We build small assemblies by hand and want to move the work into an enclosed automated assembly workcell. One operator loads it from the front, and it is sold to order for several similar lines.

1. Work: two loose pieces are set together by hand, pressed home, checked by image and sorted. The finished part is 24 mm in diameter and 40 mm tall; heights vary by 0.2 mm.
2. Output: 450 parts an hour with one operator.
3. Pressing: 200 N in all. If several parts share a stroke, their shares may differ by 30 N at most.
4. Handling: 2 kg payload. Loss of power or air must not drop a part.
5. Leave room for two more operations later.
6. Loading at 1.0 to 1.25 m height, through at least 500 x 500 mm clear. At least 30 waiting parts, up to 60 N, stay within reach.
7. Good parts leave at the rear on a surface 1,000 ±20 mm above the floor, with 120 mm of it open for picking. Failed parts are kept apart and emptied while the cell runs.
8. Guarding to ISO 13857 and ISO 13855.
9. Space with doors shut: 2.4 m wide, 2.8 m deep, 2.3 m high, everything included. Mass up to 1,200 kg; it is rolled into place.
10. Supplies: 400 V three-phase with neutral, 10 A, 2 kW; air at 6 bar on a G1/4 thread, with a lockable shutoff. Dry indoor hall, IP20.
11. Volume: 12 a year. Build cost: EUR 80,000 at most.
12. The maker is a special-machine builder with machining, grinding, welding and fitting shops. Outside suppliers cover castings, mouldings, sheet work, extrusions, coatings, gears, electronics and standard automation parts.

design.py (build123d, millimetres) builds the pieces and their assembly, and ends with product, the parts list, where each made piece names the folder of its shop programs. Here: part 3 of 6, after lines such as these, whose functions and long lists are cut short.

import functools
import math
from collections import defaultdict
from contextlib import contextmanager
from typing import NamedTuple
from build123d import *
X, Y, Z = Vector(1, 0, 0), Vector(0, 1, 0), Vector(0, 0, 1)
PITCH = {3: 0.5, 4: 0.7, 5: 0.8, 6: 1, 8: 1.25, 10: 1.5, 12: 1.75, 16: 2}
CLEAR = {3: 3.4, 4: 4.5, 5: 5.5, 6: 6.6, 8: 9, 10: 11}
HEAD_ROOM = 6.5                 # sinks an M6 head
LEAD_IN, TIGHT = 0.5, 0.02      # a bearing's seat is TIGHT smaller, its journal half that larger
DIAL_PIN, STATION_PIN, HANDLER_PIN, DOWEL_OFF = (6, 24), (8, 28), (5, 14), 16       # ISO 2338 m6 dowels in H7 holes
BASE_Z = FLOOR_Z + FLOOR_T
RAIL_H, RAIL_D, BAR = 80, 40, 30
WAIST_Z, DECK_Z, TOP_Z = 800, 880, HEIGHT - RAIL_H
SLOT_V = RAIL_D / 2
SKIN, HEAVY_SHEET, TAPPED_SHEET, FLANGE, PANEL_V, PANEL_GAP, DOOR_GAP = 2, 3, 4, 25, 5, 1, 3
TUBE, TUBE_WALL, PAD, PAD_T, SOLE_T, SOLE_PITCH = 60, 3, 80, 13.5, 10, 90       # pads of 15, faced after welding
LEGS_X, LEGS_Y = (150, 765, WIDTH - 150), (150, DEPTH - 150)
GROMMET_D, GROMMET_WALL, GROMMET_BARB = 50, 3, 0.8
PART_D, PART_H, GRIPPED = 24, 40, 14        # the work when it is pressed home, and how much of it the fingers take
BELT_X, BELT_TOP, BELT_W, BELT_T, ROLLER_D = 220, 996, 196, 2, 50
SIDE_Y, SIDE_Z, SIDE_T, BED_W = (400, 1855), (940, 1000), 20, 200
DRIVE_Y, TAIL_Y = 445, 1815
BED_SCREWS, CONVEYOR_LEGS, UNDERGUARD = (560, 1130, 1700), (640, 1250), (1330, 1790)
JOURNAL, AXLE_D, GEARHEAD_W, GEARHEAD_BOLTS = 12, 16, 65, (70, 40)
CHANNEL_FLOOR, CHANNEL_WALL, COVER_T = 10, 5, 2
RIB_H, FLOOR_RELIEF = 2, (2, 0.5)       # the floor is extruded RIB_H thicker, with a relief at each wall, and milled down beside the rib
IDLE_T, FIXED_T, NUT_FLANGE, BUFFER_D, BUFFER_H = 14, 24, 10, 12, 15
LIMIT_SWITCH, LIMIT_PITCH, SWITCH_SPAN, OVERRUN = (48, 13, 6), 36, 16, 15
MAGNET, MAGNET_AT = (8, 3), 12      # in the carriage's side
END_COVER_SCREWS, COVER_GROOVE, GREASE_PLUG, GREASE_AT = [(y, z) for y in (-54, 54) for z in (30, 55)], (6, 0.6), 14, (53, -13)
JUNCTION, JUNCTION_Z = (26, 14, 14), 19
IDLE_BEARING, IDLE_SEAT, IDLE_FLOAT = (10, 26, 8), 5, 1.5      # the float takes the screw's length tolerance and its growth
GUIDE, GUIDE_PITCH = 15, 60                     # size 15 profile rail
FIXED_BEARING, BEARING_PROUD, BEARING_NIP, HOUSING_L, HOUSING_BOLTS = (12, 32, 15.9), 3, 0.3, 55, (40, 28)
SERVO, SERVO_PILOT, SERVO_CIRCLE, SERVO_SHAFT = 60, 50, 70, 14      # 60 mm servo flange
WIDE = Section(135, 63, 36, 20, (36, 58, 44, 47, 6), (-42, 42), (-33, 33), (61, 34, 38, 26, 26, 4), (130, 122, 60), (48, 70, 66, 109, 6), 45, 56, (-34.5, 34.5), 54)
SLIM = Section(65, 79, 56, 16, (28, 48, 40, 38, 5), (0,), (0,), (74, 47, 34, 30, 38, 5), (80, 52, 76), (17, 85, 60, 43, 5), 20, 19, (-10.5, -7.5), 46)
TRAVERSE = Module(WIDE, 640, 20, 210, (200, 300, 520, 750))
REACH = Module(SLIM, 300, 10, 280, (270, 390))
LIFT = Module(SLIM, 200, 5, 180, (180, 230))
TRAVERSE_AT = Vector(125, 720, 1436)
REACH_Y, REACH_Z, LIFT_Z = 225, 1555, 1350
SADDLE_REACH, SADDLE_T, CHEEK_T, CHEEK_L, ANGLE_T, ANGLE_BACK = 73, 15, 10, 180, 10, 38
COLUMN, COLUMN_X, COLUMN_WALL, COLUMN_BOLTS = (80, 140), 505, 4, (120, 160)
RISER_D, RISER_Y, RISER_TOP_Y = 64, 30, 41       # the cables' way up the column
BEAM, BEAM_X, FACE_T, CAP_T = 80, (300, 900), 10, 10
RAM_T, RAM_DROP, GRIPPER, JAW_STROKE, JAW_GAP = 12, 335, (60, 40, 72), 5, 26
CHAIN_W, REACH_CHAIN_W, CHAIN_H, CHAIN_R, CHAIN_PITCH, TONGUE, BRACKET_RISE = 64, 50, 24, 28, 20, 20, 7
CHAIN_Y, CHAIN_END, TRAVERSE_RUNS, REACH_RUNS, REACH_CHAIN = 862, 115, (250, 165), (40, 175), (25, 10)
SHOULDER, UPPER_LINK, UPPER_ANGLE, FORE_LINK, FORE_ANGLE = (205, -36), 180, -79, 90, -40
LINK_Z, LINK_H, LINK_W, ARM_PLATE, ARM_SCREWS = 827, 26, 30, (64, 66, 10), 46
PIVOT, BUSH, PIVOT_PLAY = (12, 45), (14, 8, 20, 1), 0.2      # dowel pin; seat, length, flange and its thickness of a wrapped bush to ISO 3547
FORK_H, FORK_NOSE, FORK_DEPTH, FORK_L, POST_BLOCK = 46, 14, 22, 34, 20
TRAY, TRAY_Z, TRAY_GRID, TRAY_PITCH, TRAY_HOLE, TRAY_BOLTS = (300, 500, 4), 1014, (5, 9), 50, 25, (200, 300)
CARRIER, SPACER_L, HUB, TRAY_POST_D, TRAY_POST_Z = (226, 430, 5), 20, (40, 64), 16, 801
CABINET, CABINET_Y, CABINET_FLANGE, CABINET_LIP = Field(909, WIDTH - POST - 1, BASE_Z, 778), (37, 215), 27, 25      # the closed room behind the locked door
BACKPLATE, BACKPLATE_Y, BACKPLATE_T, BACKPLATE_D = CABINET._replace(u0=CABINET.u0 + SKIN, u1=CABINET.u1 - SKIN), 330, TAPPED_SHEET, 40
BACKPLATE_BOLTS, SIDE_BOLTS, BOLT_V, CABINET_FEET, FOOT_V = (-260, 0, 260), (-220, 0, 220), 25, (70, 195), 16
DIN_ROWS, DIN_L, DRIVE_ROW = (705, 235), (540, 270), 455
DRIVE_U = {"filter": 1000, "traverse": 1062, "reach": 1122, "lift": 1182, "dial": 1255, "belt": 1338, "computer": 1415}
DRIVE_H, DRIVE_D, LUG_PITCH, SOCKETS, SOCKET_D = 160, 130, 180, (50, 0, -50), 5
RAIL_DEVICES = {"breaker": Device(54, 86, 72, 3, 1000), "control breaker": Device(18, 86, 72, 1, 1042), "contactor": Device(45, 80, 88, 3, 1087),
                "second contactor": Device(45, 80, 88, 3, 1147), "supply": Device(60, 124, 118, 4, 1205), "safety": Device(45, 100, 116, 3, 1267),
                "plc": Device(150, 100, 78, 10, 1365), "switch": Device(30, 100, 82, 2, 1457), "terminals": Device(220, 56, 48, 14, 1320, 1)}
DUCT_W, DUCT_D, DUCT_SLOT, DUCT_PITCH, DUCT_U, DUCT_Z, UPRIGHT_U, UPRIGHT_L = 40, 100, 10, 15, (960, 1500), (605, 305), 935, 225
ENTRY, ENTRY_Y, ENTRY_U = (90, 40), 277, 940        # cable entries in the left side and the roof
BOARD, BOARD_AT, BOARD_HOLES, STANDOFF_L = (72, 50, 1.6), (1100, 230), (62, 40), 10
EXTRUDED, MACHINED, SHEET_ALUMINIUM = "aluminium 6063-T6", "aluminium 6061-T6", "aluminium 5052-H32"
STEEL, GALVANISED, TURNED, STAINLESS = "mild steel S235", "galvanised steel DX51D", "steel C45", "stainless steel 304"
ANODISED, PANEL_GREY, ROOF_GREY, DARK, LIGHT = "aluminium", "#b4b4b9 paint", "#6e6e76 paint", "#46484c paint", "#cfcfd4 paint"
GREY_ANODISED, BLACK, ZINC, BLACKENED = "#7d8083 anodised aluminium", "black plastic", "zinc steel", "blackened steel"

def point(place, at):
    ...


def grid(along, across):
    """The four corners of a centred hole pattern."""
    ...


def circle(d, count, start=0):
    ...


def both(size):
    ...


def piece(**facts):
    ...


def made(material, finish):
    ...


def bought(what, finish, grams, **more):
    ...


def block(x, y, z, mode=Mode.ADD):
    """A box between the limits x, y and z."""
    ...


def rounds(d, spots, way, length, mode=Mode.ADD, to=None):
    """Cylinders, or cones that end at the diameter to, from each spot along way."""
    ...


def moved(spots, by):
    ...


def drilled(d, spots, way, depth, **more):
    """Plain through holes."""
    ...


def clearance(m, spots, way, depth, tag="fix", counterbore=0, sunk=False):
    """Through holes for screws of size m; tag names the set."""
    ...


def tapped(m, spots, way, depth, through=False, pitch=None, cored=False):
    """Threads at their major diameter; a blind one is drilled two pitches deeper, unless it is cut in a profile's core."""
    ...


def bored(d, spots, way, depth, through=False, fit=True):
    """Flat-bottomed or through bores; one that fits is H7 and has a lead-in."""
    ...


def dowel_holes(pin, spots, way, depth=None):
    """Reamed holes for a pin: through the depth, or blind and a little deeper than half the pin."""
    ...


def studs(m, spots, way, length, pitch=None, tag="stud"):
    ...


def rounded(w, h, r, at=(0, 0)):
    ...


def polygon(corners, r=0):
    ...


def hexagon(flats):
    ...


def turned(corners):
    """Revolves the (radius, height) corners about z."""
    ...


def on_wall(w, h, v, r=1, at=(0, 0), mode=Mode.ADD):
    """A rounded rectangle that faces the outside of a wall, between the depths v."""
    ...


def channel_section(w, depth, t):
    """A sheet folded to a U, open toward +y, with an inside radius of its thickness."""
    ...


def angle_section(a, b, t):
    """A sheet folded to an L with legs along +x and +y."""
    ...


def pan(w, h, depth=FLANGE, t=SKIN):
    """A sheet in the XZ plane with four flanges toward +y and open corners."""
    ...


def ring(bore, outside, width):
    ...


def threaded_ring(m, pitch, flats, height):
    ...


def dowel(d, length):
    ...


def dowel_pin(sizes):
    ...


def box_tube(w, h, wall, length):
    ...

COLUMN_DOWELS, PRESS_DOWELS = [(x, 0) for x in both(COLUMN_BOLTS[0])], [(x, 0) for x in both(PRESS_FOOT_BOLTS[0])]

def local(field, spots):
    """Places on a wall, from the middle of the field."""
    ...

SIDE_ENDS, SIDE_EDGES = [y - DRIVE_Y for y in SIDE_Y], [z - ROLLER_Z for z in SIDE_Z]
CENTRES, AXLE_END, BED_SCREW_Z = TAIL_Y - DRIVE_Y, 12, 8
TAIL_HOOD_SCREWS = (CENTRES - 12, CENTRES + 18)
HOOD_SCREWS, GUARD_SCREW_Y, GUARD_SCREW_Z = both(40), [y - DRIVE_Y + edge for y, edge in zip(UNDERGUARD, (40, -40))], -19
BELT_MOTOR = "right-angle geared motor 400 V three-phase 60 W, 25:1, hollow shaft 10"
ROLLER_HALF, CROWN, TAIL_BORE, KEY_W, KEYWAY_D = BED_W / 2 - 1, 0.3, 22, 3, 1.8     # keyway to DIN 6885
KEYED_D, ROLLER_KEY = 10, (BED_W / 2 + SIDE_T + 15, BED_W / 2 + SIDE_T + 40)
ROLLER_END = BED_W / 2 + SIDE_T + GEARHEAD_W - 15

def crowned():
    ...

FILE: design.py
@made(TURNED, ZINC)
def make_drive_roller():
    seat, j, k = BED_W / 2, (JOURNAL + TIGHT / 2) / 2, KEYED_D / 2
    with BuildPart() as roller:
        turned([(0, -seat - 8), (j - LEAD_IN, -seat - 8), (j, LEAD_IN - seat - 8), (j, -seat), (8, -seat), (8, -ROLLER_HALF), *crowned(), (8, ROLLER_HALF), (8, seat), (j, seat),
                (j, seat + 10), (k, seat + 11), (k, ROLLER_END - LEAD_IN), (k - LEAD_IN, ROLLER_END), (0, ROLLER_END)])
        with BuildSketch(Plane.YZ.offset(k - KEYWAY_D)):
            with Locations((0, sum(ROLLER_KEY) / 2)):
                SlotOverall(ROLLER_KEY[1] - ROLLER_KEY[0], KEY_W, rotation=90)
        extrude(amount=KEY_W, mode=Mode.SUBTRACT)
    return roller.part


@bought("parallel key DIN 6885 3 x 3 x 25", "steel", 2, material="steel")
def make_roller_key():
    with BuildPart() as key:
        with BuildSketch(Plane.YZ):
            SlotOverall(ROLLER_KEY[1] - ROLLER_KEY[0], KEY_W, rotation=90)
        extrude(amount=KEY_W)
    return key.part


@made(MACHINED, ANODISED)
def make_tail_roller():
    with BuildPart() as roller:
        turned([(0, -ROLLER_HALF), *crowned(), (0, ROLLER_HALF)])
        drilled(TAIL_BORE, [(0, 0, ROLLER_HALF)], -Z, 2 * ROLLER_HALF)
        for way in (Z, -Z):
            bored(28 - TIGHT, [-way * ROLLER_HALF], way, 8)
    return roller.part


@made(TURNED, ZINC)
def make_tail_axle():
    end, seat, j = BED_W / 2 + AXLE_END - 0.2, ROLLER_HALF - 8, (JOURNAL + TIGHT / 2) / 2
    half = [(AXLE_D / 2, seat), (j, seat), (j, end - LEAD_IN), (j - LEAD_IN, end), (0, end)]
    with BuildPart() as axle:
        turned([(r, -z) for r, z in half[::-1]] + half)
        tapped(5, [(0, j, z) for z in both(BED_W + AXLE_END)], -Y, JOURNAL, through=True)
    return axle.part


@bought("endless PVC conveyor belt 196 x 2, green", "#4f7f48 rubber", 1350, material="PVC")
def make_belt():
    with BuildPart() as belt:
        with BuildSketch(Plane.YZ):
            with Locations((CENTRES / 2, 0)):
                SlotCenterToCenter(CENTRES, ROLLER_D + 2 * BELT_T)
                SlotCenterToCenter(CENTRES, ROLLER_D, mode=Mode.SUBTRACT)
        extrude(amount=BELT_W / 2, both=True)
    return belt.part


@made(SHEET_ALUMINIUM, ANODISED)
def make_drive_hood():
    corner = Vector(0, SIDE_ENDS[0] - 2 * SKIN, SIDE_EDGES[1] + SKIN)
    with BuildPart() as hood:
        extrude(Plane(origin=corner, x_dir=Y, z_dir=-X) * angle_section(92, 62, SKIN), amount=BED_W / 2 + SIDE_T, both=True)
        clearance(4, [(x, y, corner.Z) for x in both(BED_W + SIDE_T) for y in HOOD_SCREWS], -Z, SKIN)
    return hood.part


@made(SHEET_ALUMINIUM, ANODISED)
def make_tail_hood():
    """Stops the parts on the flat of the belt, and covers the nip behind the tail roller."""
    start, high = CENTRES - 22, SIDE_EDGES[1]
    with BuildPart() as hood:
        extrude(Plane.XY.offset(high) * rounded(BED_W + 2 * SIDE_T, SIDE_ENDS[1] - 0.5 - start, 2, (0, (SIDE_ENDS[1] - 0.5 + start) / 2)), amount=SKIN)
        clearance(4, [(x, y, high + SKIN) for x in both(BED_W + SIDE_T) for y in TAIL_HOOD_SCREWS], -Z, SKIN)
    return hood.part


@made(SHEET_ALUMINIUM, ANODISED)
def make_end_stop():
    low, high = SIDE_EDGES
    with BuildPart() as plate:
        on_wall(BED_W + 2 * SIDE_T, high - low + 4, (0, HEAVY_SHEET), 2, (0, (high + low) / 2 + 2))
        clearance(5, [(x, HEAVY_SHEET, 0) for x in both(BED_W + AXLE_END)], -Y, HEAVY_SHEET, "tension")
        clearance(4, [(x, HEAVY_SHEET, 20) for x in both(BED_W + SIDE_T)], -Y, HEAVY_SHEET)
    return plate.part


@made(SHEET_ALUMINIUM, ANODISED)
def make_underguard():
    half = BED_W / 2 + SIDE_T + SKIN
    with BuildPart() as guard:
        extrude(Plane(origin=(0, UNDERGUARD[1] - DRIVE_Y, SIDE_EDGES[0] - 20), x_dir=X, z_dir=-Y) * channel_section(2 * half, 38, SKIN), amount=UNDERGUARD[1] - UNDERGUARD[0])
        for out in (X, -X):
            clearance(4, [out * half + Vector(0, y, GUARD_SCREW_Z) for y in GUARD_SCREW_Y], -out, SKIN)
    return guard.part


@bought("hexagon spacer M8 x 60, male and female", BLACKENED, 85, material="steel")
def make_conveyor_leg():
    h = SIDE_Z[0] - DECK_Z
    with BuildPart() as leg:
        extrude(hexagon(17), amount=h)
        studs(8, [(0, 0, 0)], -Z, 14)
        tapped(8, [(0, 0, h)], -Z, 24)
    return leg.part


@bought(BELT_MOTOR, "#4a4c50 paint", 3900, material="aluminium")
def make_belt_gearmotor():
    with BuildPart() as motor:
        extrude(Plane.YZ * rounded(90, 80, 6), amount=GEARHEAD_W)
        rounds(78, [(42, -45, 0)], -Y, 125)
        block((70, 100), (-130, -80), both(44))
        rounds(24.1, [(0, 0, 0)], X, GEARHEAD_W, Mode.SUBTRACT)
        rounds(30.1, [(19.95, 0, 0)], X, 20.1, Mode.SUBTRACT)
        clearance(6, [(GEARHEAD_W, y, z) for y, z in grid(*GEARHEAD_BOLTS)], -X, GEARHEAD_W, counterbore=6)
    return motor.part


@bought(BELT_MOTOR, "steel", 200, material="steel")
def make_belt_gearmotor_shaft():
    with BuildPart() as shaft:
        rounds(24, [(0, 0, 1)], Z, GEARHEAD_W - 1)
        rounds(30, [(0, 0, 20)], Z, 20)
        rounds(KEYED_D, [(0, 0, 0)], Z, GEARHEAD_W, Mode.SUBTRACT)
        block((0, KEYED_D / 2 + 1.4), both(3), (0, GEARHEAD_W), Mode.SUBTRACT)
    return shaft.part

# ---------------------------------------------------------------- linear modules
# A module lies along x from its idle end, with z = 0 under its channel.
SHOULDER_D, BUFFER_DROP, LUG_W, COVER_SCREWS = 24, 19, 48, both(20)
SERVO_HOLES, SERVO_PLUGS, PLUG_H = circle(SERVO_CIRCLE, 4, 45), (34, 11), 13


def guide_span(module):
    return IDLE_T + 2, module.length - FIXED_T - 2


def guide_screws(module):
    start, end = guide_span(module)
    count = int((end - start - 20) // GUIDE_PITCH) + 1
    return [(start + end) / 2 + (k - (count - 1) / 2) * GUIDE_PITCH for k in range(count)]


def channel_profile(s):
    """The section as it is extruded: x across, y up."""
    inner, (relief, deeper) = s.width - 2 * CHANNEL_WALL, FLOOR_RELIEF
    upright = (Align.CENTER, Align.MIN)
    with BuildSketch() as section:
        Rectangle(s.width, s.top, align=upright)
        with Locations((0, CHANNEL_FLOOR + RIB_H)):
            Rectangle(inner, s.top, align=upright, mode=Mode.SUBTRACT)
        with Locations(*[(x, CHANNEL_FLOOR - deeper) for x in both(inner - relief)]):
            Rectangle(relief, RIB_H + deeper, align=upright, mode=Mode.SUBTRACT)
        if s is WIDE:       # switch grooves in the walls
            with Locations(*[(x, y) for x in both(s.width) for y in (20, 44)]):
                Rectangle(3, 5, mode=Mode.SUBTRACT)
    return section.sketch


def rib_span(module):
    return IDLE_T + BUFFER_H + 1, module.length - FIXED_T - BUFFER_H - 1


def block_dowels(s, x, z=0):
    return [(x, y, z) for y in both(2 * s.feet - 20)]


def module_channel(module, chain=()):
    """Seats and rib are milled in one set-up: each rail is pushed against a flank, and the end blocks are dowelled."""
    s, length = module.section, module.length
    with BuildPart() as channel:
        extrude(Plane.YZ * channel_profile(s), amount=length)
        block((0, length), both(s.width - 2 * CHANNEL_WALL), (CHANNEL_FLOOR, s.top), Mode.SUBTRACT)
        block(rib_span(module), s.rib, (CHANNEL_FLOOR, CHANNEL_FLOOR + RIB_H))
        tapped(4, [(x, y, 0) for x in guide_screws(module) for y in s.rails], Z, CHANNEL_FLOOR, through=True)
        tapped(6, [(x, y, 0) for x in module.mounts for y in both(2 * s.mount)], Z, CHANNEL_FLOOR, through=True)
        dowel_holes(HANDLER_PIN, module.dowels, Z, CHANNEL_FLOOR)
        for x, tag in ((IDLE_T / 2, "idle"), (length - FIXED_T / 2, "fixed")):
            clearance(5, [(x, y, 0) for y in both(2 * s.feet)], Z, CHANNEL_FLOOR, tag, counterbore=5.5)
            dowel_holes(HANDLER_PIN, block_dowels(s, x), Z, CHANNEL_FLOOR)
        tapped(3, [(x + a, s.width / 2, s.switch) for x in module.switches for a in both(LIMIT_PITCH)], -Y, CHANNEL_WALL, through=True)
        if chain:
            tapped(4, [(x, -s.width / 2, z) for x, z in chain], Y, CHANNEL_WALL, through=True)
    return channel.part


TRAVERSE_X = TRAVERSE_AT.X + TRAVERSE.carriage_at
SADDLE_Y = TRAVERSE_AT.Y - WIDE.wing[1]
REACH_AT = Vector(TRAVERSE_X + SADDLE_REACH, REACH_Y, REACH_Z)
ANGLE_AT = Vector(REACH_AT.X - SLIM.wing[1], REACH_Y + REACH.carriage_at, REACH_Z)
LIFT_OFFSET = ANGLE_T + 2 + SLIM.width / 2
LIFT_AT = Vector(ANGLE_AT.X - LIFT_OFFSET, ANGLE_AT.Y + ANGLE_BACK, LIFT_Z)
RAM_AT = Vector(LIFT_AT.X, LIFT_AT.Y - SLIM.wing[1], LIFT_Z + LIFT.carriage_at)
REACH_BEND = Vector(TRAVERSE_X + REACH_CHAIN[0], ANGLE_AT.Y + REACH_CHAIN[1] - REACH_RUNS[1], REACH_Z + SLIM.width / 2 + CHAIN_H / 2 + CHAIN_R)
TRAVERSE_BEND = Vector(TRAVERSE_X + CHAIN_END - TRAVERSE_RUNS[1], CHAIN_Y, REACH_Z + SLIM.width / 2 - BRACKET_RISE - CHAIN_H / 2 - CHAIN_R)
CHAIN_SCREWS = both(18)
HANGER_SCREWS = [(REACH_BEND.Z + CHAIN_R + CHAIN_H / 2 - 22 - LIFT_Z, z) for z in (20, 40)]


@made(EXTRUDED, GREY_ANODISED)
def make_traverse_channel():
    return module_channel(TRAVERSE)


@made(EXTRUDED, GREY_ANODISED)
def make_reach_channel():
    return module_channel(REACH, [(REACH_BEND.Y + REACH_RUNS[0] + TONGUE / 2 - REACH_Y, REACH_AT.X - REACH_BEND.X + z) for z in CHAIN_SCREWS])


@made(EXTRUDED, GREY_ANODISED)
def make_lift_channel():
    return module_channel(LIFT, HANGER_SCREWS)


def module_cover(module):
    s = module.section
    with BuildPart() as cover:
        extrude(rounded(module.length, 2 * s.wing[0] - 2, 2, (module.length / 2, 0)), amount=COVER_T)
        clearance(4, [(x, y, COVER_T) for x in (IDLE_T / 2, module.length - FIXED_T + 6) for y in COVER_SCREWS], -Z, COVER_T)
        if s is WIDE:
            block((0, module.length), both(COVER_GROOVE[0]), (COVER_T - COVER_GROOVE[1], COVER_T), Mode.SUBTRACT)
            drilled(GREASE_PLUG, [GREASE_AT], Z, COVER_T)
    return cover.part


@bought("blanking plug 14 for a 2 wall", "black rubber", 2, material="rubber NBR")
def make_grease_plug():
    """Shuts the hole through which the screw is greased."""
    r = GREASE_PLUG / 2
    with BuildPart() as plug:
        turned([(0, 1.5), (r + 1, 1.5), (r + 2, 0), (r, 0), (r, -COVER_T), (r + GROMMET_BARB, -COVER_T), (r - 1, -COVER_T - 2), (0, -COVER_T - 2)])
    return plug.part


JUNCTION_SCREWS = [(0, y, 0) for y in both(JUNCTION[0] - 8)]


@made(SHEET_ALUMINIUM, GREY_ANODISED)
def make_end_cover():
    """Shuts the traverse module's idle end."""
    with BuildPart() as cover:
        extrude(Plane.YZ * rounded(WIDE.width, WIDE.top, 4, (0, WIDE.top / 2)), amount=-COVER_T)
        clearance(4, [(-COVER_T, y, z) for y, z in END_COVER_SCREWS], X, COVER_T)
        drilled(CLEAR[3], moved(JUNCTION_SCREWS, Z * JUNCTION_Z), -X, COVER_T)
    return cover.part


@bought("junction box for two limit switches, 24 V", "#3a3a3e plastic", 12, material="PBT")
def make_junction_box():
    w, h, t = JUNCTION
    with BuildPart() as box:
        extrude(Plane.YZ * rounded(w, h, 2), amount=-t)
        clearance(3, moved(JUNCTION_SCREWS, -X * t), X, t)
    return box.part


@bought("magnetic limit switch, flat, 24 V PNP NC", "#2c2c30 plastic", 10, material="PBT")
def make_limit_switch():
    length, w, t = LIMIT_SWITCH
    with BuildPart() as switch:
        extrude(rounded(length, w, 2), amount=t)
        clearance(3, [(x, 0, t) for x in both(LIMIT_PITCH)], -Z, t)
    return switch.part


@piece(bought=f"MAGNET {MAGNET[0]}x{MAGNET[1]}")
def make_switch_magnet():
    with BuildPart() as magnet:
        rounds(MAGNET[0], [(0, 0, 0)], Z, MAGNET[1])
    return magnet.part


@made(SHEET_ALUMINIUM, GREY_ANODISED)
def make_traverse_cover():
    return module_cover(TRAVERSE)


@made(SHEET_ALUMINIUM, GREY_ANODISED)
def make_reach_cover():
    return module_cover(REACH)


@made(SHEET_ALUMINIUM, GREY_ANODISED)
def make_lift_cover():
    return module_cover(LIFT)


def guide_section(play=0):
    """A size 15 rail, with the waist that the runner blocks grip."""
    half = [(GUIDE / 2, 0), (GUIDE / 2, 5), (GUIDE / 2 - 2, 7), (GUIDE / 2 - 2, 9), (GUIDE / 2, 11), (GUIDE / 2, GUIDE + play)]
    return Plane.YZ * polygon([(y + play, z) for y, z in half] + [(-y - play, z) for y, z in half[::-1]])


def guide_rail(module):
    start, end = guide_span(module)
    with BuildPart() as guide:
        extrude(Pos(start) * guide_section(), amount=end - start)
        clearance(4, [(x, 0, GUIDE) for x in guide_screws(module)], -Z, GUIDE, counterbore=7.5)
    return guide.part


@bought("profile guide rail size 15 x 806", "steel", 1170, material="steel")
def make_traverse_guide():
    return guide_rail(TRAVERSE)


@bought("profile guide rail size 15 x 416", "steel", 605, material="steel")
def make_reach_guide():
    return guide_rail(REACH)


@bought("profile guide rail size 15 x 316", "steel", 460, material="steel")
def make_lift_guide():
    return guide_rail(LIFT)


def runner_block(s):
    length, w, top, along, across, m = s.block
    h = top - CHANNEL_FLOOR
    with BuildPart() as runner:
        block(both(length), both(34), (4.3, h - 1))
        block(both(length - 22), both(w), (h - 11, h))
        extrude(guide_section(0.03), amount=length, both=True, mode=Mode.SUBTRACT)
        tapped(m, [(x, y, h) for x, y in grid(along, across)], -Z, 11 if w > 34 else 7, through=w > 34)
    return runner.part


@bought("linear ball runner block size 15, square", "steel", 180, material="steel")
def make_square_runner():
    return runner_block(WIDE)


@bought("linear ball runner block size 15, long flange", "steel", 260, material="steel")
def make_flange_runner():
    return runner_block(SLIM)


def nut_screws(s):
    return circle(s.nut[3], 4, 45)


def wing_dowels(s, z=0):
    return [(0, y, z) for y in both(s.wing[3])]


def magnet_seat(s):
    return Vector(MAGNET_AT - s.carriage[0] / 2, s.carriage[1] / 2, s.switch)


def carriage(s):
    length, w, back = s.carriage
    inner, top, along, across, m = s.wing
    sole = s.block[2]
    runner_screws = [(x + a, y + b, top) for x in s.blocks for y in s.rails for a, b in grid(*s.block[3:5])]
    with BuildPart() as part:
        block(both(length), both(w), (sole, top))
        block(both(length), both(2 * inner), (back, top), Mode.SUBTRACT)
        if s is WIDE:       # lug for the nut, between the runner blocks
            block(both(length), both(LUG_W), (CHANNEL_FLOOR + 3, sole))
        bored(s.nut[0] + 0.05, [(length / 2, 0, s.axis)], -X, 50)
        bored(s.screw + 4, [(-length / 2, 0, s.axis)], X, length - 50, through=True, fit=False)
        tapped(s.nut[4], [(length / 2, y, s.axis + z) for y, z in nut_screws(s)], -X, 12)
        clearance(s.block[5], runner_screws, -Z, top - sole, counterbore=top - back + s.block[5] + 1 + (s is WIDE) * 2)
        tapped(m, [(x, y, top) for x, y in grid(along, across)], -Z, 14)
        dowel_holes(HANDLER_PIN, wing_dowels(s, top), -Z)
        bored(MAGNET[0] + 0.1, [magnet_seat(s)], -Y, MAGNET[1], fit=False)
    return part.part


@made(MACHINED, GREY_ANODISED)
def make_wide_carriage():
    return carriage(WIDE)


@made(MACHINED, GREY_ANODISED)
def make_slim_carriage():
    return carriage(SLIM)


def end_block(s, t, cover_x):
    """A block that stands between the channel's walls, from x = 0 to t."""
    block((0, t), both(s.width - 2 * CHANNEL_WALL - 0.2), (CHANNEL_FLOOR, s.top))
    tapped(5, [(t / 2, y, CHANNEL_FLOOR) for y in both(2 * s.feet)], Z, 14)
    dowel_holes(HANDLER_PIN, block_dowels(s, t / 2, CHANNEL_FLOOR), Z)
    tapped(4, [(cover_x, y, s.top) for y in COVER_SCREWS], -Z, 7.5)


def idle_block(s):
    with BuildPart() as part:
        end_block(s, IDLE_T, IDLE_T / 2)
        bored(IDLE_BEARING[1], [(IDLE_T, 0, s.axis)], -X, IDLE_T - IDLE_SEAT + IDLE_FLOAT)      # H7: this end of the screw floats
        tapped(4, [(0, 0, s.axis - BUFFER_DROP)], X, IDLE_T, through=True)
        if s is WIDE:
            tapped(4, [(0, y, z) for y, z in END_COVER_SCREWS], X, IDLE_T, through=True)
            tapped(3, moved(JUNCTION_SCREWS, Z * JUNCTION_Z), X, IDLE_T, through=True)
    return part.part


def bearing_block(s):
    depth = FIXED_BEARING[2] - BEARING_PROUD
    with BuildPart() as part:
        end_block(s, FIXED_T, 6)
        bored(FIXED_BEARING[1] - TIGHT, [(FIXED_T, 0, s.axis)], -X, depth)
        bored(SHOULDER_D + 1, [(FIXED_T - depth, 0, s.axis)], -X, FIXED_T - depth, through=True, fit=False)
        tapped(5, [(FIXED_T, y, s.axis + z) for y, z in grid(*HOUSING_BOLTS)], -X, 14)
        tapped(4, [(0, 0, s.axis - BUFFER_DROP)], X, 7.5)
    return part.part


@made(MACHINED, GREY_ANODISED)
def make_wide_idle_block():
    return idle_block(WIDE)


@made(MACHINED, GREY_ANODISED)
def make_slim_idle_block():
    return idle_block(SLIM)


@made(MACHINED, GREY_ANODISED)
def make_wide_bearing_block():
    return bearing_block(WIDE)


@made(MACHINED, GREY_ANODISED)
def make_slim_bearing_block():
    return bearing_block(SLIM)


@made(MACHINED, GREY_ANODISED)
def make_motor_housing():
    top = Z * HOUSING_L
    with BuildPart() as housing:
        extrude(Plane.XY.offset(BEARING_NIP) * rounded(SERVO, SERVO, 3), amount=HOUSING_L - BEARING_NIP)     # bears on the bearing's outer ring, not on the block
        bored(SERVO_PILOT, [top], -Z, 3.5)
        bored(36, [top - Z * 3.5], -Z, HOUSING_L - 3.5 - 8, fit=False)
        bored(FIXED_BEARING[1], [Z * BEARING_NIP], Z, BEARING_PROUD - BEARING_NIP)
        bored(27, [Z * BEARING_PROUD], Z, 8 - BEARING_PROUD, through=True, fit=False)
        clearance(5, moved(grid(*HOUSING_BOLTS), top), -Z, HOUSING_L - BEARING_NIP, counterbore=9)
        tapped(5, moved(SERVO_HOLES, top), -Z, 15)
        drilled(8, [(0, SERVO / 2, z) for z in (16, 36)], -Y, SERVO / 2 - 16)      # for the coupling's key
    return housing.part


@bought("polyurethane buffer 12 x 15, M4, 4 J in 6 mm", "black rubber", 4, material="TPU")
def make_buffer():
    with BuildPart() as buffer:
        turned([(0, 0), (BUFFER_D / 2, 0), (BUFFER_D / 2, BUFFER_H - 1), (BUFFER_D / 2 - 1, BUFFER_H), (0, BUFFER_H)])
        studs(4, [(0, 0, 0)], -Z, 6)
    return buffer.part


THRUST_BEARING = "double-row angular contact bearing 3201-2RS"


@bought(THRUST_BEARING, "steel", 20, material="steel")
def make_thrust_bearing_inner():
    return ring(FIXED_BEARING[0], 21, FIXED_BEARING[2])


@bought(THRUST_BEARING, "steel", 35, material="steel")
def make_thrust_bearing_outer():
    return ring(21.1, *FIXED_BEARING[1:])


def ball_screw(module):
    """The screw with the ends that its maker grinds: journals, lock-nut thread and coupling seat."""
    seat = module.length + BEARING_PROUD
    start, collar = seat - FIXED_BEARING[2], IDLE_SEAT + IDLE_BEARING[2]
    with BuildPart() as screw:
        for d, x0, x1 in ((IDLE_BEARING[0] + TIGHT / 2, IDLE_SEAT + 0.5, collar), (14, collar, IDLE_T), (module.section.screw, IDLE_T, start), (FIXED_BEARING[0], start, seat - 1.5),
                          (10.5, seat - 1.5, seat + 0.5), (10, seat + 8, module.length + 24)):      # the thread's relief ends inside the bearing, so the nut clamps its ring
            rounds(d, [(x0, 0, 0)], X, x1 - x0)
        studs(12, [(seat + 0.5, 0, 0)], X, 7.5, pitch=1)
    return screw.part


def ball_nut(s):
    body, flange, flats, _, m = s.nut
    with BuildPart() as nut:
        rounds(flange, [(0, 0, 0)], X, NUT_FLANGE)
        block((0, NUT_FLANGE), both(flange), both(flats), Mode.INTERSECT)
        rounds(body, [(0, 0, 0)], -X, 46)
        rounds(s.screw + 0.1, [(NUT_FLANGE, 0, 0)], -X, NUT_FLANGE + 46, Mode.SUBTRACT)
        clearance(m, [(NUT_FLANGE, y, z) for y, z in nut_screws(s)], -X, NUT_FLANGE)
    return nut.part


SCREW_20, SCREW_10, SCREW_5 = "ball screw 20 x 20 with flange nut", "ball screw 16 x 10 with flange nut", "ball screw 16 x 5 with flange nut"


@bought(SCREW_20, "steel", 1910, material="steel")
def make_traverse_screw():
    return ball_screw(TRAVERSE)


@bought(SCREW_20, "steel", 330, material="steel")
def make_traverse_nut():
    return ball_nut(WIDE)


@bought(SCREW_10, "steel", 655, material="steel")
def make_reach_screw():
    return ball_screw(REACH)


@bought(SCREW_10, "steel", 220, material="steel")
def make_reach_nut():
    return ball_nut(SLIM)


@bought(SCREW_5, "steel", 510, material="steel")
def make_lift_screw():
    return ball_screw(LIFT)


@bought(SCREW_5, "steel", 200, material="steel")
def make_lift_nut():
    return ball_nut(SLIM)


@bought("clamp-hub disc coupling 30 x 30, bores 10 and 14, 4 N m", ANODISED, 45, material="aluminium")
def make_coupling():
    with BuildPart() as coupling:
        turned([(5, 0), (15, 0), (15, 11), (12, 11), (12, 19), (15, 19), (15, 30), (SERVO_SHAFT / 2, 30), (SERVO_SHAFT / 2, 13.5), (5, 13.5)])
    return coupling.part


def servo_case(length):
    """The flange is z = 0, the shaft points to +z, and the plugs stand on -y."""
    with BuildPart() as case:
        extrude(rounded(SERVO, SERVO, 3), amount=-7)
        with BuildSketch():
            Rectangle(SERVO, SERVO)
            with Locations(*grid(SERVO, SERVO)):
                RectangleRounded(21, 21, 4, mode=Mode.SUBTRACT)
        extrude(amount=22 - length)
        rounds(SERVO - 4, [(0, 0, 22 - length)], -Z, 22)
        rounds(SERVO_PILOT - 0.02, [(0, 0, 0)], Z, 3)
        for z in SERVO_PLUGS:
            block(both(20), (-SERVO / 2 - PLUG_H, -20), (z - length - 8, z - length + 8))
        rounds(SERVO_SHAFT + 0.1, [(0, 0, 3)], -Z, length - 10, Mode.SUBTRACT)
        rounds(30.5, [(0, 0, -11.95)], -Z, 36.1, Mode.SUBTRACT)
        clearance(5, moved(SERVO_HOLES, -Z * 7), Z, 7)
    return case.part


def servo_rotor():
    with BuildPart() as rotor:
        rounds(SERVO_SHAFT, [(0, 0, 30)], -Z, 90)
        rounds(30, [(0, 0, -12)], -Z, 36)
    return rotor.part


SERVO_L = {"traverse": 115, "reach": 85, "lift": 120}
SERVO_400, SERVO_200 = "AC servo motor 400 W 1.27 N m 3000 rpm, 17-bit absolute encoder", "AC servo motor 200 W 0.64 N m 3000 rpm, 17-bit absolute encoder"
SERVO_BRAKE = SERVO_200 + ", 24 V holding brake"


@bought(SERVO_400, "#38383c paint", 1000, material="aluminium")
def make_traverse_motor():
    return servo_case(SERVO_L["traverse"])


@bought(SERVO_400, "steel", 300, material="steel")
def make_traverse_rotor():
    return servo_rotor()


@bought(SERVO_200, "#38383c paint", 650, material="aluminium")
def make_reach_motor():
    return servo_case(SERVO_L["reach"])


@bought(SERVO_200, "steel", 220, material="steel")
def make_reach_rotor():
    return servo_rotor()


@bought(SERVO_BRAKE, "#38383c paint", 1100, material="aluminium")
def make_lift_motor():
    return servo_case(SERVO_L["lift"])


@bought(SERVO_BRAKE, "steel", 240, material="steel")
def make_lift_rotor():
    return servo_rotor()


# ---------------------------------------------------------------- handler
BEAM_Z = TRAVERSE_AT.Z - BEAM / 2
TRAY_X, TRAY_SCREWS = (270, 680), (330, 490, 650)
CHEEK_SCREWS, CHEEK_DOWELS = (-45, 0, 45), both(60)
STRIP_SCREWS = (-66, -12)


@made(STEEL, LIGHT)
def make_column_foot():
    with BuildPart() as foot:
        extrude(rounded(COLUMN_BOLTS[0] + 28, COLUMN_BOLTS[1] + 28, 8), amount=PAD_T)
        rounds(RISER_D + 8, [(0, RISER_Y, 0)], Z, PAD_T, Mode.SUBTRACT)
        clearance(10, moved(grid(*COLUMN_BOLTS), Z * PAD_T), -Z, PAD_T)
        dowel_holes(STATION_PIN, COLUMN_DOWELS, Z, PAD_T)
    return foot.part


@made(STEEL, LIGHT)
def make_column_tube():
    with BuildPart() as tube:
        box_tube(*COLUMN, COLUMN_WALL, BEAM_Z - CAP_T - DECK_Z - PAD_T)
    return tube.part


@made(STEEL, LIGHT)
def make_column_cap():
    with BuildPart() as cap:
        extrude(rounded(COLUMN[0] + 12, COLUMN[1] + 6, 4, (0, 3)), amount=CAP_T)
        rounds(GROMMET_D, [(0, RISER_TOP_Y, 0)], Z, CAP_T, Mode.SUBTRACT)
    return cap.part


@made(STEEL, LIGHT)
def make_handler_beam():
    with BuildPart() as beam:
        box_tube(BEAM, BEAM, COLUMN_WALL, BEAM_X[1] - BEAM_X[0])
        tapped(4, [(BEAM / 2, 20, x - BEAM_X[0]) for x in TRAY_SCREWS], -X, COLUMN_WALL, through=True)
    return beam.part


@made(STEEL, LIGHT)
def make_face_plate():
    length = BEAM_X[1] - BEAM_X[0]
    with BuildPart() as plate:
        on_wall(length, WIDE.width, (0, FACE_T), 4, (length / 2, 0))
        clearance(6, [(TRAVERSE_AT.X + x - BEAM_X[0], FACE_T, z) for x in TRAVERSE.mounts for z in both(2 * WIDE.mount)], -Y, FACE_T)
        dowel_holes(HANDLER_PIN, [(TRAVERSE_AT.X + x - BEAM_X[0], 0, z) for x, z in TRAVERSE.dowels], Y, FACE_T)
    return plate.part


@made(MACHINED, GREY_ANODISED)
def make_saddle():
    """Lies on the traverse carriage, with z away from it."""
    with BuildPart() as saddle:
        block((-WIDE.carriage[0] / 2, SADDLE_REACH), both(WIDE.carriage[1] + 6), (0, SADDLE_T))
        clearance(6, moved(grid(*WIDE.wing[2:4]), Z * SADDLE_T), -Z, SADDLE_T, counterbore=6.5)
        tapped(6, [(SADDLE_REACH, y, SADDLE_T / 2) for y in CHEEK_SCREWS], -X, 18)
        dowel_holes(HANDLER_PIN, wing_dowels(WIDE), Z, SADDLE_T)
        dowel_holes(HANDLER_PIN, [(SADDLE_REACH, y, SADDLE_T / 2) for y in CHEEK_DOWELS], -X)
    return saddle.part


CHEEK_TOP = REACH_Z + SLIM.width / 2 - TRAVERSE_AT.Z


@made(MACHINED, GREY_ANODISED)
def make_cheek():
    """Stands on the saddle's edge and carries the reach module; x points to the rear, y up."""
    low = -WIDE.carriage[1] / 2 - 3
    with BuildPart() as cheek:
        extrude(polygon([(0, low), (0, CHEEK_TOP), (-CHEEK_L, CHEEK_TOP), (-CHEEK_L, CHEEK_TOP - SLIM.width - 5), (-35, low)], 3), amount=CHEEK_T)
        clearance(6, [(-SADDLE_T / 2, y, CHEEK_T) for y in CHEEK_SCREWS], -Z, CHEEK_T)
        clearance(6, [(REACH_Y + x - SADDLE_Y, REACH_Z - TRAVERSE_AT.Z + y, CHEEK_T) for x in REACH.mounts for y in both(2 * SLIM.mount)], -Z, CHEEK_T, "module")
        dowel_holes(HANDLER_PIN, [(-SADDLE_T / 2, y) for y in CHEEK_DOWELS] + [(REACH_Y + x - SADDLE_Y, REACH_Z - TRAVERSE_AT.Z - y) for x, y in REACH.dowels], Z, CHEEK_T)
        tapped(4, [(x, CHEEK_TOP, CHEEK_T / 2) for x in STRIP_SCREWS], -Y, 10)
    return cheek.part


@made(MACHINED, GREY_ANODISED)
def make_lift_angle():
    """Joins the reach carriage, at x = 0, to the back of the lift module."""
    left, back = -LIFT_OFFSET - SLIM.width / 2, ANGLE_BACK + ANGLE_T
    with BuildPart() as angle:
        with BuildSketch():
            Polygon((0, -40), (0, back), (left, back), (left, ANGLE_BACK), (-ANGLE_T, ANGLE_BACK), (-ANGLE_T, -40), align=None)
        extrude(amount=40, both=True)
        clearance(5, [(-ANGLE_T, y, z) for y, z in grid(*SLIM.wing[2:4])], X, ANGLE_T, counterbore=5.5)
        clearance(6, [(x - LIFT_OFFSET, back, LIFT_Z + z - REACH_Z) for x in both(2 * SLIM.mount) for z in LIFT.mounts], -Y, ANGLE_T, "module")
        dowel_holes(HANDLER_PIN, [(0, 0, z) for _, z, _ in wing_dowels(SLIM)], -X, ANGLE_T)
        dowel_holes(HANDLER_PIN, [(-x - LIFT_OFFSET, ANGLE_BACK, LIFT_Z + z - REACH_Z) for z, x in LIFT.dowels], Y, ANGLE_T)
    return angle.part


GRIPPER_SCREWS, GRIPPER_DOWELS = [(x, 0, 0) for x in both(40)], [(x, 0, 18) for x in both(40)]
GRIPPER_SLOT = 6        # the gripper takes one dowel in a round hole, and the other in a slot of this length


@made(MACHINED, GREY_ANODISED)
def make_ram():
    """Lies on the lift carriage: x points up, z away from the carriage."""
    with BuildPart() as ram:
        extrude(rounded(RAM_DROP + 52, SLIM.carriage[1] + 4, 4, ((28 - RAM_DROP) / 2, 0)), amount=RAM_T)
        clearance(5, moved(grid(*SLIM.wing[2:4]), Z * RAM_T), -Z, RAM_T, counterbore=5.5)
        clearance(6, [(-RAM_DROP, y, RAM_T) for y, _, _ in GRIPPER_SCREWS], -Z, RAM_T, "gripper", counterbore=HEAD_ROOM)
        dowel_holes(HANDLER_PIN, wing_dowels(SLIM) + [(z - RAM_DROP, y, 0) for y, _, z in GRIPPER_DOWELS], Z, RAM_T)
    return ram.part


AIR_GRIPPER = "parallel gripper: air cylinder bore 32 with rack and pinion, stroke 10, 160 N a jaw, closing spring that keeps the grip without air, reed switch"
JAW_Z, JAW_W, JAW_L, JAW_SCREWS, PINION_D = -32, 10, 24, (7, 17), 6
FINGER_T, FINGER_W, FINGER_L, FINGER_PLAY, FINGER_TIP = 8, 20, 52, 2, 9
# Four lines of two vees hold 2 x 160 x 0.15 / sin 60 = 55 N: 2.2 times the rated 2 kg as the lift starts
VEE_ANGLE, VEE_DEPTH = 120, 4.5
VEE_ROOT = PART_D / 2 / math.sin(math.radians(VEE_ANGLE / 2)) + FINGER_PLAY - JAW_GAP / 2 - JAW_W
GRIPPER_PORTS = [(-GRIPPER[0] / 2 - 10, 0, z) for z in (8, 30)]


@bought(AIR_GRIPPER, ANODISED, 520, material="aluminium")
def make_gripper_body():
    w, t, h = GRIPPER
    travel = both(JAW_GAP + 4 * JAW_W - 8)
    with BuildPart() as body:
        extrude(Plane.XY.offset(-20) * rounded(w, t, 3), amount=h)
        block(both(w + 10), both(30), (JAW_Z, -20))
        block(travel, both(20.1), (JAW_Z + 2.95, JAW_Z + 9.05), Mode.SUBTRACT)
        block(travel, both(15.1), (JAW_Z, JAW_Z + 3), Mode.SUBTRACT)
        rounds(PINION_D - 1.9, [(0, 0, JAW_Z + 9)], Z, 8.05, Mode.SUBTRACT)
        rounds(PINION_D + 0.1, [(0, 0, JAW_Z + 13.95)], Z, 3.1, Mode.SUBTRACT)
        rounds(9, GRIPPER_PORTS, X, 10)
        tapped(6, moved(GRIPPER_SCREWS, -Y * t / 2), Y, 13)
        hole, oblong = moved(GRIPPER_DOWELS, -Y * t / 2)
        dowel_holes(HANDLER_PIN, [hole], Y)
        for wider, depth, taper in ((0, HANDLER_PIN[1] / 2 + 1, 0), (2 * LEAD_IN, LEAD_IN, 45)):
            with BuildSketch(Plane(origin=oblong, x_dir=X, z_dir=Y)):
                SlotOverall(GRIPPER_SLOT + wider, HANDLER_PIN[0] + wider)
            extrude(amount=depth, taper=taper, mode=Mode.SUBTRACT)
    return body.part


@bought(AIR_GRIPPER, "steel", 50, material="steel")
def make_gripper_jaw():
    """The right jaw, open."""
    inner = JAW_GAP / 2
    with BuildPart() as jaw:
        block((inner, inner + 2 * JAW_W - 4), both(20), (JAW_Z + 3, JAW_Z + 9))
        block((2 * JAW_STROKE - inner, inner), (PINION_D / 2 + 0.05, 10), (JAW_Z + 3, JAW_Z + 9))     # rack
        block((inner, inner + JAW_W), both(15), (JAW_Z - JAW_L, JAW_Z + 3))
        tapped(5, [(inner, 0, JAW_Z - z) for z in JAW_SCREWS], X, JAW_W, through=True)
    return jaw.part


@bought(AIR_GRIPPER, "steel", 2, material="steel")
def make_gripper_pinion():
    with BuildPart() as pinion:
        for d, z, h in ((PINION_D, 3, 6), (PINION_D - 2, 9, 5), (PINION_D, 14, 3)):
            rounds(d, [(0, 0, JAW_Z + z)], Z, h)
    return pinion.part


@made(TURNED, BLACKENED)
def make_finger():
    """Screwed to the outside of a jaw; x points outward, y up. Its vee closes on the part and centres it."""
    pad, knee, flank = VEE_ROOT - VEE_DEPTH, -JAW_L - 4, VEE_DEPTH * math.tan(math.radians(VEE_ANGLE / 2))
    with BuildPart() as finger:
        with BuildSketch():
            Polygon((FINGER_T, -1), (0, -1), (0, knee), (pad, knee - 8), (pad, -FINGER_L), (pad + FINGER_TIP, -FINGER_L), (FINGER_T, knee - 6), align=None)
            fillet(vertices().sort_by_distance((0, knee, 0))[0], 5)
        extrude(amount=FINGER_W / 2, both=True)
        extrude(Plane.XZ * polygon([(VEE_ROOT, 0), (pad, flank), (pad, -flank)]), amount=FINGER_L, dir=-Y, mode=Mode.SUBTRACT)
        clearance(5, [(FINGER_T, -z, 0) for z in JAW_SCREWS], -X, FINGER_T)
    return finger.part


def energy_chain(runs, w):
    """The links and their fixed end bracket; the bend is centred on the origin, and both runs go toward +x."""
    def band(h):
        with BuildSketch() as side:
            Circle(CHAIN_R + h / 2)
            Circle(CHAIN_R - h / 2, mode=Mode.SUBTRACT)
            Rectangle(2 * CHAIN_R + h, 2 * CHAIN_R + h, align=(Align.MIN, Align.CENTER), mode=Mode.SUBTRACT)
            for run, z in zip(runs, both(2 * CHAIN_R)):
                with Locations((0, z)):
                    Rectangle(run, h, align=(Align.MIN, Align.CENTER))
        return Plane.XZ * side.sketch

    outer = CHAIN_R + CHAIN_H / 2
    links = [Pos(x, 0, z) for run, z in zip(runs, both(2 * CHAIN_R)) for x in range(CHAIN_PITCH // 2, int(run) - 8, CHAIN_PITCH)]
    links += [Rot(0, -angle, 0) * Pos(0, 0, CHAIN_R) for angle in (22.5, 67.5, 112.5, 157.5)]
    with BuildPart() as chain:
        extrude(band(CHAIN_H), amount=w / 2, both=True)
        extrude(band(CHAIN_H - 4), amount=w / 2 - 3, both=True, mode=Mode.SUBTRACT)
        with Locations(*links):
            Box(6, w - 6, CHAIN_H + 2, mode=Mode.SUBTRACT)
        block((runs[0], runs[0] + TONGUE), both(w), (-outer, 2 - outer))
        clearance(4, [(runs[0] + TONGUE / 2, y, 2 - outer) for y in CHAIN_SCREWS], -Z, 2)
    return chain.part


def chain_end(runs, w):
    """The moving end bracket, which straddles the last link and has two threaded inserts."""
    along, outer = (runs[1] - CHAIN_PITCH / 2, runs[1] + TONGUE), CHAIN_R + CHAIN_H / 2
    with BuildPart() as end:
        block(along, both(w + 4.4), (outer - CHAIN_H + 4, outer + BRACKET_RISE))
        block(along, both(w + 0.4), (outer - CHAIN_H, outer + 0.2), Mode.SUBTRACT)
        tapped(4, [(runs[1] + TONGUE / 2, y, outer + BRACKET_RISE) for y in CHAIN_SCREWS], -Z, BRACKET_RISE - 0.2, through=True)
    return end.part


CHAIN_BLACK = "#323234 plastic"
TRAVERSE_CHAIN_SET, REACH_CHAIN_SET = (f"energy chain {w - 6} x 20, R28, {links} links, with end brackets and tie combs" for w, links in ((CHAIN_W, 25), (REACH_CHAIN_W, 15)))


@bought(TRAVERSE_CHAIN_SET, CHAIN_BLACK, 250, material="PA6")
def make_traverse_chain():
    return energy_chain(TRAVERSE_RUNS, CHAIN_W)


@bought(TRAVERSE_CHAIN_SET, CHAIN_BLACK, 15, material="PA6")
def make_traverse_chain_end():
    return chain_end(TRAVERSE_RUNS, CHAIN_W)


@bought(REACH_CHAIN_SET, CHAIN_BLACK, 125, material="PA6")
def make_reach_chain():
    return energy_chain(REACH_RUNS, REACH_CHAIN_W)


@bought(REACH_CHAIN_SET, CHAIN_BLACK, 15, material="PA6")
def make_reach_chain_end():
    return chain_end(REACH_RUNS, REACH_CHAIN_W)


CHAIN_TRAY_AT = Vector(0, TRAVERSE_AT.Y + FACE_T + BEAM, TRAVERSE_BEND.Z - CHAIN_R - CHAIN_H / 2)


@made(STEEL, DARK)
def make_chain_tray():
    """Hangs on the back of the beam; x counts from its left end."""
    lane = CHAIN_Y - CHAIN_TRAY_AT.Y
    with BuildPart() as tray:
        extrude(Plane(origin=(0, 0, 0), x_dir=Y, z_dir=-X) * angle_section(lane + CHAIN_W / 2 + 4, 64, TAPPED_SHEET), amount=TRAY_X[0] - TRAY_X[1])
        clearance(4, [(x - TRAY_X[0], TAPPED_SHEET, TRAVERSE_AT.Z + 20 - CHAIN_TRAY_AT.Z) for x in TRAY_SCREWS], -Y, TAPPED_SHEET)
        tapped(4, [(TRAVERSE_BEND.X + TRAVERSE_RUNS[0] + TONGUE / 2 - TRAY_X[0], lane + y, 0) for y in CHAIN_SCREWS], -Z, TAPPED_SHEET, through=True)
    return tray.part


@made(SHEET_ALUMINIUM, ANODISED)
def make_chain_driver():
    """Reaches from the top of the cheek back to the traverse chain."""
    lane, x = CHAIN_Y - SADDLE_Y, CHAIN_END + TONGUE / 2 - SADDLE_REACH
    with BuildPart() as strip:
        extrude(polygon([(-4, STRIP_SCREWS[0] - 12), (24, STRIP_SCREWS[0] - 12), (x + 12, lane - 40), (x + 12, lane + 22), (x - 24, lane + 22), (-4, 20)], 4), amount=HEAVY_SHEET)
        clearance(4, [(CHEEK_T / 2, y, HEAVY_SHEET) for y in STRIP_SCREWS], -Z, HEAVY_SHEET)
        clearance(4, [(x, lane + y, HEAVY_SHEET) for y in CHAIN_SCREWS], -Z, HEAVY_SHEET, "chain")
    return strip.part


HANGER_AT = Vector(LIFT_AT.X + SLIM.width / 2, LIFT_AT.Y, REACH_BEND.Z + CHAIN_R + CHAIN_H / 2 + BRACKET_RISE + SKIN)


@made(SHEET_ALUMINIUM, ANODISED)
def make_chain_hanger():
    """Stands out from the lift module's wall and holds the reach chain's moving end."""
    lane, y = REACH_BEND.X - HANGER_AT.X, REACH_BEND.Y + REACH_RUNS[1] + TONGUE / 2 - HANGER_AT.Y
    with BuildPart() as hanger:
        extrude(Plane(origin=(0, -50, 0), x_dir=X, z_dir=Y) * angle_section(lane + REACH_CHAIN_W / 2, 34 + BRACKET_RISE, SKIN), amount=44)
        clearance(4, [(SKIN, -back, LIFT_Z + z - HANGER_AT.Z) for z, back in HANGER_SCREWS], -X, SKIN)
        clearance(4, [(lane + x, y, 0) for x in CHAIN_SCREWS], -Z, SKIN, "chain")
    return hanger.part


# ---------------------------------------------------------------- tray arm
TRAY_SCREW_SPOTS = grid(*TRAY_BOLTS)
CARRIER_Z = TRAY_Z - SPACER_L - CARRIER[2]
FORK_Z = ((LINK_H - FORK_H) / 2, (LINK_H + FORK_H) / 2)       # heights count from the underside of the upper link
FORK_GAP = (-BUSH[3], LINK_H + BUSH[3] + PIVOT_PLAY)
LEVER_THREAD, LEVER_HUB, LEVER_L = 10, (18, 24), 105


@made(MACHINED, ANODISED)
def make_arm_bracket():
    """A fork, screwed to both slots of the waist rail; its origin lies on the pivot."""
    wall, (w, h, t) = -SHOULDER[1], ARM_PLATE
    with BuildPart() as bracket:
        block(both(w), (wall - t, wall), ((LINK_H - h) / 2, (LINK_H + h) / 2))
        block(both(LINK_W), (-FORK_NOSE, wall), FORK_Z)
        block(both(LINK_W), (-FORK_NOSE, FORK_DEPTH), FORK_GAP, Mode.SUBTRACT)
        clearance(6, [(x, wall - t, z - LINK_Z) for x in both(ARM_SCREWS) for z in (WAIST_Z + SLOT_V, DECK_Z - SLOT_V)], Y, t)
        bored(PIVOT[0], [(0, 0, FORK_Z[1])], -Z, FORK_H, through=True)
    return bracket.part

@made(MACHINED, ANODISED)
def make_upper_link():
    """A bar with a bushed eye at each end; a brass-tipped screw in each brakes the pivot."""
    eyes = [(0, 0), (UPPER_LINK, 0)]
    with BuildPart() as part:
        with BuildSketch(), Locations((UPPER_LINK / 2, 0)):
            SlotCenterToCenter(UPPER_LINK, LINK_W)
        extrude(amount=LINK_H)
        bored(BUSH[0], moved(eyes, Z * LINK_H), -Z, LINK_H, through=True)
        tapped(6, moved(eyes, Vector(0, LINK_W / 2, LINK_H / 2)), -Y, (LINK_W - BUSH[0]) / 2 + 1, through=True)
    return part.part


@made(MACHINED, ANODISED)
def make_fore_link():
    """A fork at the elbow, a waist, and a block for the tray's post."""
    with BuildPart() as part:
        block((-FORK_NOSE, FORK_L), both(LINK_W), FORK_Z)
        block((FORK_L, FORE_LINK), both(LINK_W), (0, LINK_H))
        block((FORE_LINK - POST_BLOCK, FORE_LINK + POST_BLOCK), both(LINK_W), FORK_Z)
        block((-FORK_NOSE, FORK_DEPTH), both(LINK_W), FORK_GAP, Mode.SUBTRACT)
        bored(PIVOT[0], [(0, 0, FORK_Z[1])], -Z, FORK_H, through=True)
        bored(TRAY_POST_D, [(FORE_LINK, 0, FORK_Z[1])], -Z, FORK_H, through=True)
        tapped(8, [(FORE_LINK, -LINK_W / 2, LINK_H / 2)], Y, (LINK_W - TRAY_POST_D) / 2 + 1.5, through=True)
    return part.part


@dowel_pin(PIVOT)
def make_pivot_pin():
    return dowel(*PIVOT)


@bought("wrapped bronze flange bush 12 x 14 x 8, greased", "bronze", 4, material="bronze")
def make_pivot_bush():
    """The underside of its flange is z = 0."""
    (seat, length, flange, t), bore = BUSH, PIVOT[0] / 2 + 0.02
    r = (seat + TIGHT) / 2
    with BuildPart() as bush:
        turned([(bore, t), (flange / 2, t), (flange / 2, 0), (r, 0), (r, t - length + LEAD_IN), (r - 0.3, t - length), (bore, t - length)])
    return bush.part


@bought("set screw M6 x 9 with brass tip and locking patch", BLACKENED, 1.5, material="steel")
def make_friction_screw():
    """Its tip is z = 0."""
    length = (LINK_W - PIVOT[0]) / 2
    with BuildPart() as screw:
        rounds(4, [(0, 0, 0)], Z, 1.5)
        studs(6, [(0, 0, length)], -Z, length - 1.5)
        extrude(Plane.XY.offset(length) * hexagon(3), amount=-3, mode=Mode.SUBTRACT)
    return screw.part


@bought("ratcheting clamping lever M8 x 10, handle 105", "chrome", 95, material="zinc")
def make_clamp_lever():
    """Its tip is z = 0; the handle stands across the screw, toward +x."""
    d, h = LEVER_HUB
    with BuildPart() as lever:
        studs(8, [(0, 0, LEVER_THREAD)], -Z, LEVER_THREAD)
        turned([(0, LEVER_THREAD), (7, LEVER_THREAD), (7, LEVER_THREAD + 8), (d / 2, LEVER_THREAD + 8), (d / 2, LEVER_THREAD + h - 2), (d / 2 - 2, LEVER_THREAD + h), (0, LEVER_THREAD + h)])
        rounds(10, [(0, 0, LEVER_THREAD + h - 9)], X, LEVER_L, to=7)
    return lever.part


@made(TURNED, ZINC)
def make_tray_post():
    r, seat, low, top = TRAY_POST_D / 2, TRAY_POST_D / 2 - 0.03, TRAY_POST_Z - LINK_Z - FORK_Z[1], CARRIER_Z - LINK_Z - FORK_Z[1]
    with BuildPart() as post:
        turned([(0, low), (seat - 1, low), (seat, low + 1), (seat, 0), (r + 2, 0), (r + 2, 5), (r, 7), (r, top - LEAD_IN), (r - LEAD_IN, top), (0, top)])
    return post.part


HUB_BOLTS = grid(28, 28)


@made(MACHINED, GREY_ANODISED)
def make_tray_hub():
    w, h = HUB
    with BuildPart() as hub:
        extrude(rounded(w, w, 3), amount=-h)
        bored(TRAY_POST_D + 0.05, [(0, 0, 0)], -Z, h, through=True)
        tapped(5, HUB_BOLTS, -Z, 14)
        tapped(6, [(0, w / 2, -h + 15)], -Y, (w - TRAY_POST_D) / 2 + 1, through=True)
    return hub.part


@made(SHEET_ALUMINIUM, ANODISED)
def make_tray_carrier():
    w, length, t = CARRIER
    with BuildPart() as carrier:
        extrude(rounded(w, length, 12), amount=t)
        clearance(5, moved(HUB_BOLTS, Z * t), -Z, t)
        clearance(6, TRAY_SCREW_SPOTS, Z, t, "spacers")
    return carrier.part


@bought("hexagon spacer M6 x 20, female", ZINC, 9, material="steel")
def make_tray_spacer():
    return threaded_ring(6, PITCH[6], 10, SPACER_L)


@made(SHEET_ALUMINIUM, ANODISED)
def make_tray():
    w, length, t = TRAY
    places = [(TRAY_PITCH * (i - TRAY_GRID[0] // 2), TRAY_PITCH * (j - TRAY_GRID[1] // 2)) for i in range(TRAY_GRID[0]) for j in range(TRAY_GRID[1])]
    with BuildPart() as tray:
        extrude(rounded(w, length, 20), amount=t)
        rounds(TRAY_HOLE, [at for at in places if at not in TRAY_SCREW_SPOTS], Z, t, Mode.SUBTRACT)
        clearance(6, moved(TRAY_SCREW_SPOTS, Z * t), -Z, t)
    return tray.part


# ---------------------------------------------------------------- control panel
DIN_U = (sum(DUCT_U) / 2, RAIL_DEVICES["terminals"].u)
DIN_W, DIN_H = 35, 7.5      # top-hat rail, EN 60715
DUCT_L = DUCT_U[1] - DUCT_U[0]
DUCTS = [(Pos(sum(DUCT_U) / 2, BACKPLATE_Y, z), DUCT_L) for z in DUCT_Z] + [(Pos(UPRIGHT_U, BACKPLATE_Y, sum(DUCT_Z) / 2) * Rot(0, 90, 0), UPRIGHT_L)]


def din_screws(length):
    return both(length - 20)


@made(GALVANISED, ZINC)
def make_backplate():
    t = BACKPLATE_T
    with BuildPart() as plate:
        pan(BACKPLATE.w, BACKPLATE.h, BACKPLATE_D, t)
        clearance(6, [(u, BOLT_V, t - BACKPLATE.h / 2) for u in BACKPLATE_BOLTS], -Z, t)
        tapped(5, [(u, BOLT_V, BACKPLATE.h / 2) for u in BACKPLATE_BOLTS], -Z, t, through=True)
        for out in (X, -X):
            tapped(5, [out * BACKPLATE.w / 2 + Vector(0, BOLT_V, z) for z in SIDE_BOLTS], -out, t, through=True)
        tapped(4, [point(place, (x, 0, 0)) - BACKPLATE.centre(BACKPLATE_Y) for place, length in DUCTS for x in din_screws(length)], Y, t, through=True)
        tapped(4, local(BACKPLATE, [(u + x, z) for u, z, length in zip(DIN_U, DIN_ROWS, DIN_L) for x in din_screws(length)]
                        + [(u, DRIVE_ROW + z) for u in DRIVE_U.values() for z in both(LUG_PITCH)]), Y, t, through=True)
        tapped(3, local(BACKPLATE, [(BOARD_AT[0] + u, BOARD_AT[1] + z) for u, z in grid(*BOARD_HOLES)]), Y, t, through=True)
    return plate.part


def cabinet_side(inward):
    """A side wall with its outer face at x = 0 and its foot at z = 0; y is the cell's."""
    h, rear = CABINET.h, BACKPLATE_Y + BACKPLATE_D
    extrude(Plane(origin=(0, CABINET_Y[0], h / 2), x_dir=Z * inward.X, z_dir=Y) * channel_section(h, CABINET_FLANGE, SKIN), amount=CABINET_Y[1] - CABINET_Y[0])
    block((0, inward.X * SKIN), (CABINET_Y[1], rear), (2 * SKIN, h - 2 * SKIN))
    clearance(5, [(0, BACKPLATE_Y + BOLT_V, h / 2 + z) for z in SIDE_BOLTS], inward, SKIN)
    clearance(6, [(inward.X * FOOT_V, y, SKIN) for y in CABINET_FEET], -Z, SKIN, "floor")
    drilled(6.4, [(inward.X * FOOT_V, CABINET_FEET[0], h)], -Z, SKIN)


@made(GALVANISED, ZINC)
def make_left_cabinet_side():
    """Takes the cables out, and the fan's air, by slots too narrow for a finger."""
    with BuildPart() as side:
        cabinet_side(X)
        with BuildSketch(Plane.YZ):
            with Locations((ENTRY_Y, DUCT_Z[1] - BASE_Z)):
                RectangleRounded(*ENTRY, 8)
            with Locations((sum(CABINET_Y) / 2, CABINET.h - 110)), GridLocations(70, 12, 2, 12):
                SlotOverall(60, 5)
        extrude(amount=SKIN, mode=Mode.SUBTRACT)
    return side.part


@made(GALVANISED, ZINC)
def make_right_cabinet_side():
    with BuildPart() as side:
        cabinet_side(-X)
    return side.part


@made(GALVANISED, ZINC)
def make_cabinet_roof():
    """Slides in round the stand's leg; its lip stands behind the waist rail. x and y are the cell's."""
    front = RAIL_D + 2
    with BuildPart() as roof:
        extrude(Plane(origin=(CABINET.u0, front, 0), x_dir=Y, z_dir=X) * angle_section(BACKPLATE_Y + BACKPLATE_D - front, CABINET_LIP, SKIN), amount=CABINET.w)
        block((LEGS_X[2] - TUBE / 2 - 2, CABINET.u1), [LEGS_Y[0] + y for y in both(TUBE + 4)], (0, SKIN), Mode.SUBTRACT)
        extrude(rounded(*ENTRY[::-1], 8, (ENTRY_U, ENTRY_Y)), amount=SKIN, mode=Mode.SUBTRACT)
        clearance(5, [(x, CABINET_FEET[0], SKIN) for x in (CABINET.u0 + FOOT_V, CABINET.u1 - FOOT_V)]
                  + [(BACKPLATE.centre().X + u, BACKPLATE_Y + BOLT_V, SKIN) for u in BACKPLATE_BOLTS], -Z, SKIN)
    return roof.part


@bought("snap-in cable entry grommet 90 x 40 for a 2 wall, with split seal and strain relief", "black rubber", 30, material="TPE")
def make_cable_entry():
    w, h = ENTRY
    with BuildPart() as entry:      # the seal that closes round the leads isn't drawn
        for grow, z0, z1 in ((3, 0, 3), (0, -SKIN, 0), (GROMMET_BARB, -SKIN - 2, -SKIN)):
            extrude(Plane.XY.offset(z0) * rounded(w + 2 * grow, h + 2 * grow, 8 + grow), amount=z1 - z0)
        chamfer(entry.faces().sort_by(Axis.Z)[0].edges(), 1.5)
        extrude(rounded(w - 2 * GROMMET_WALL, h - 2 * GROMMET_WALL, 8 - GROMMET_WALL), amount=5, both=True, mode=Mode.SUBTRACT)
    return entry.part
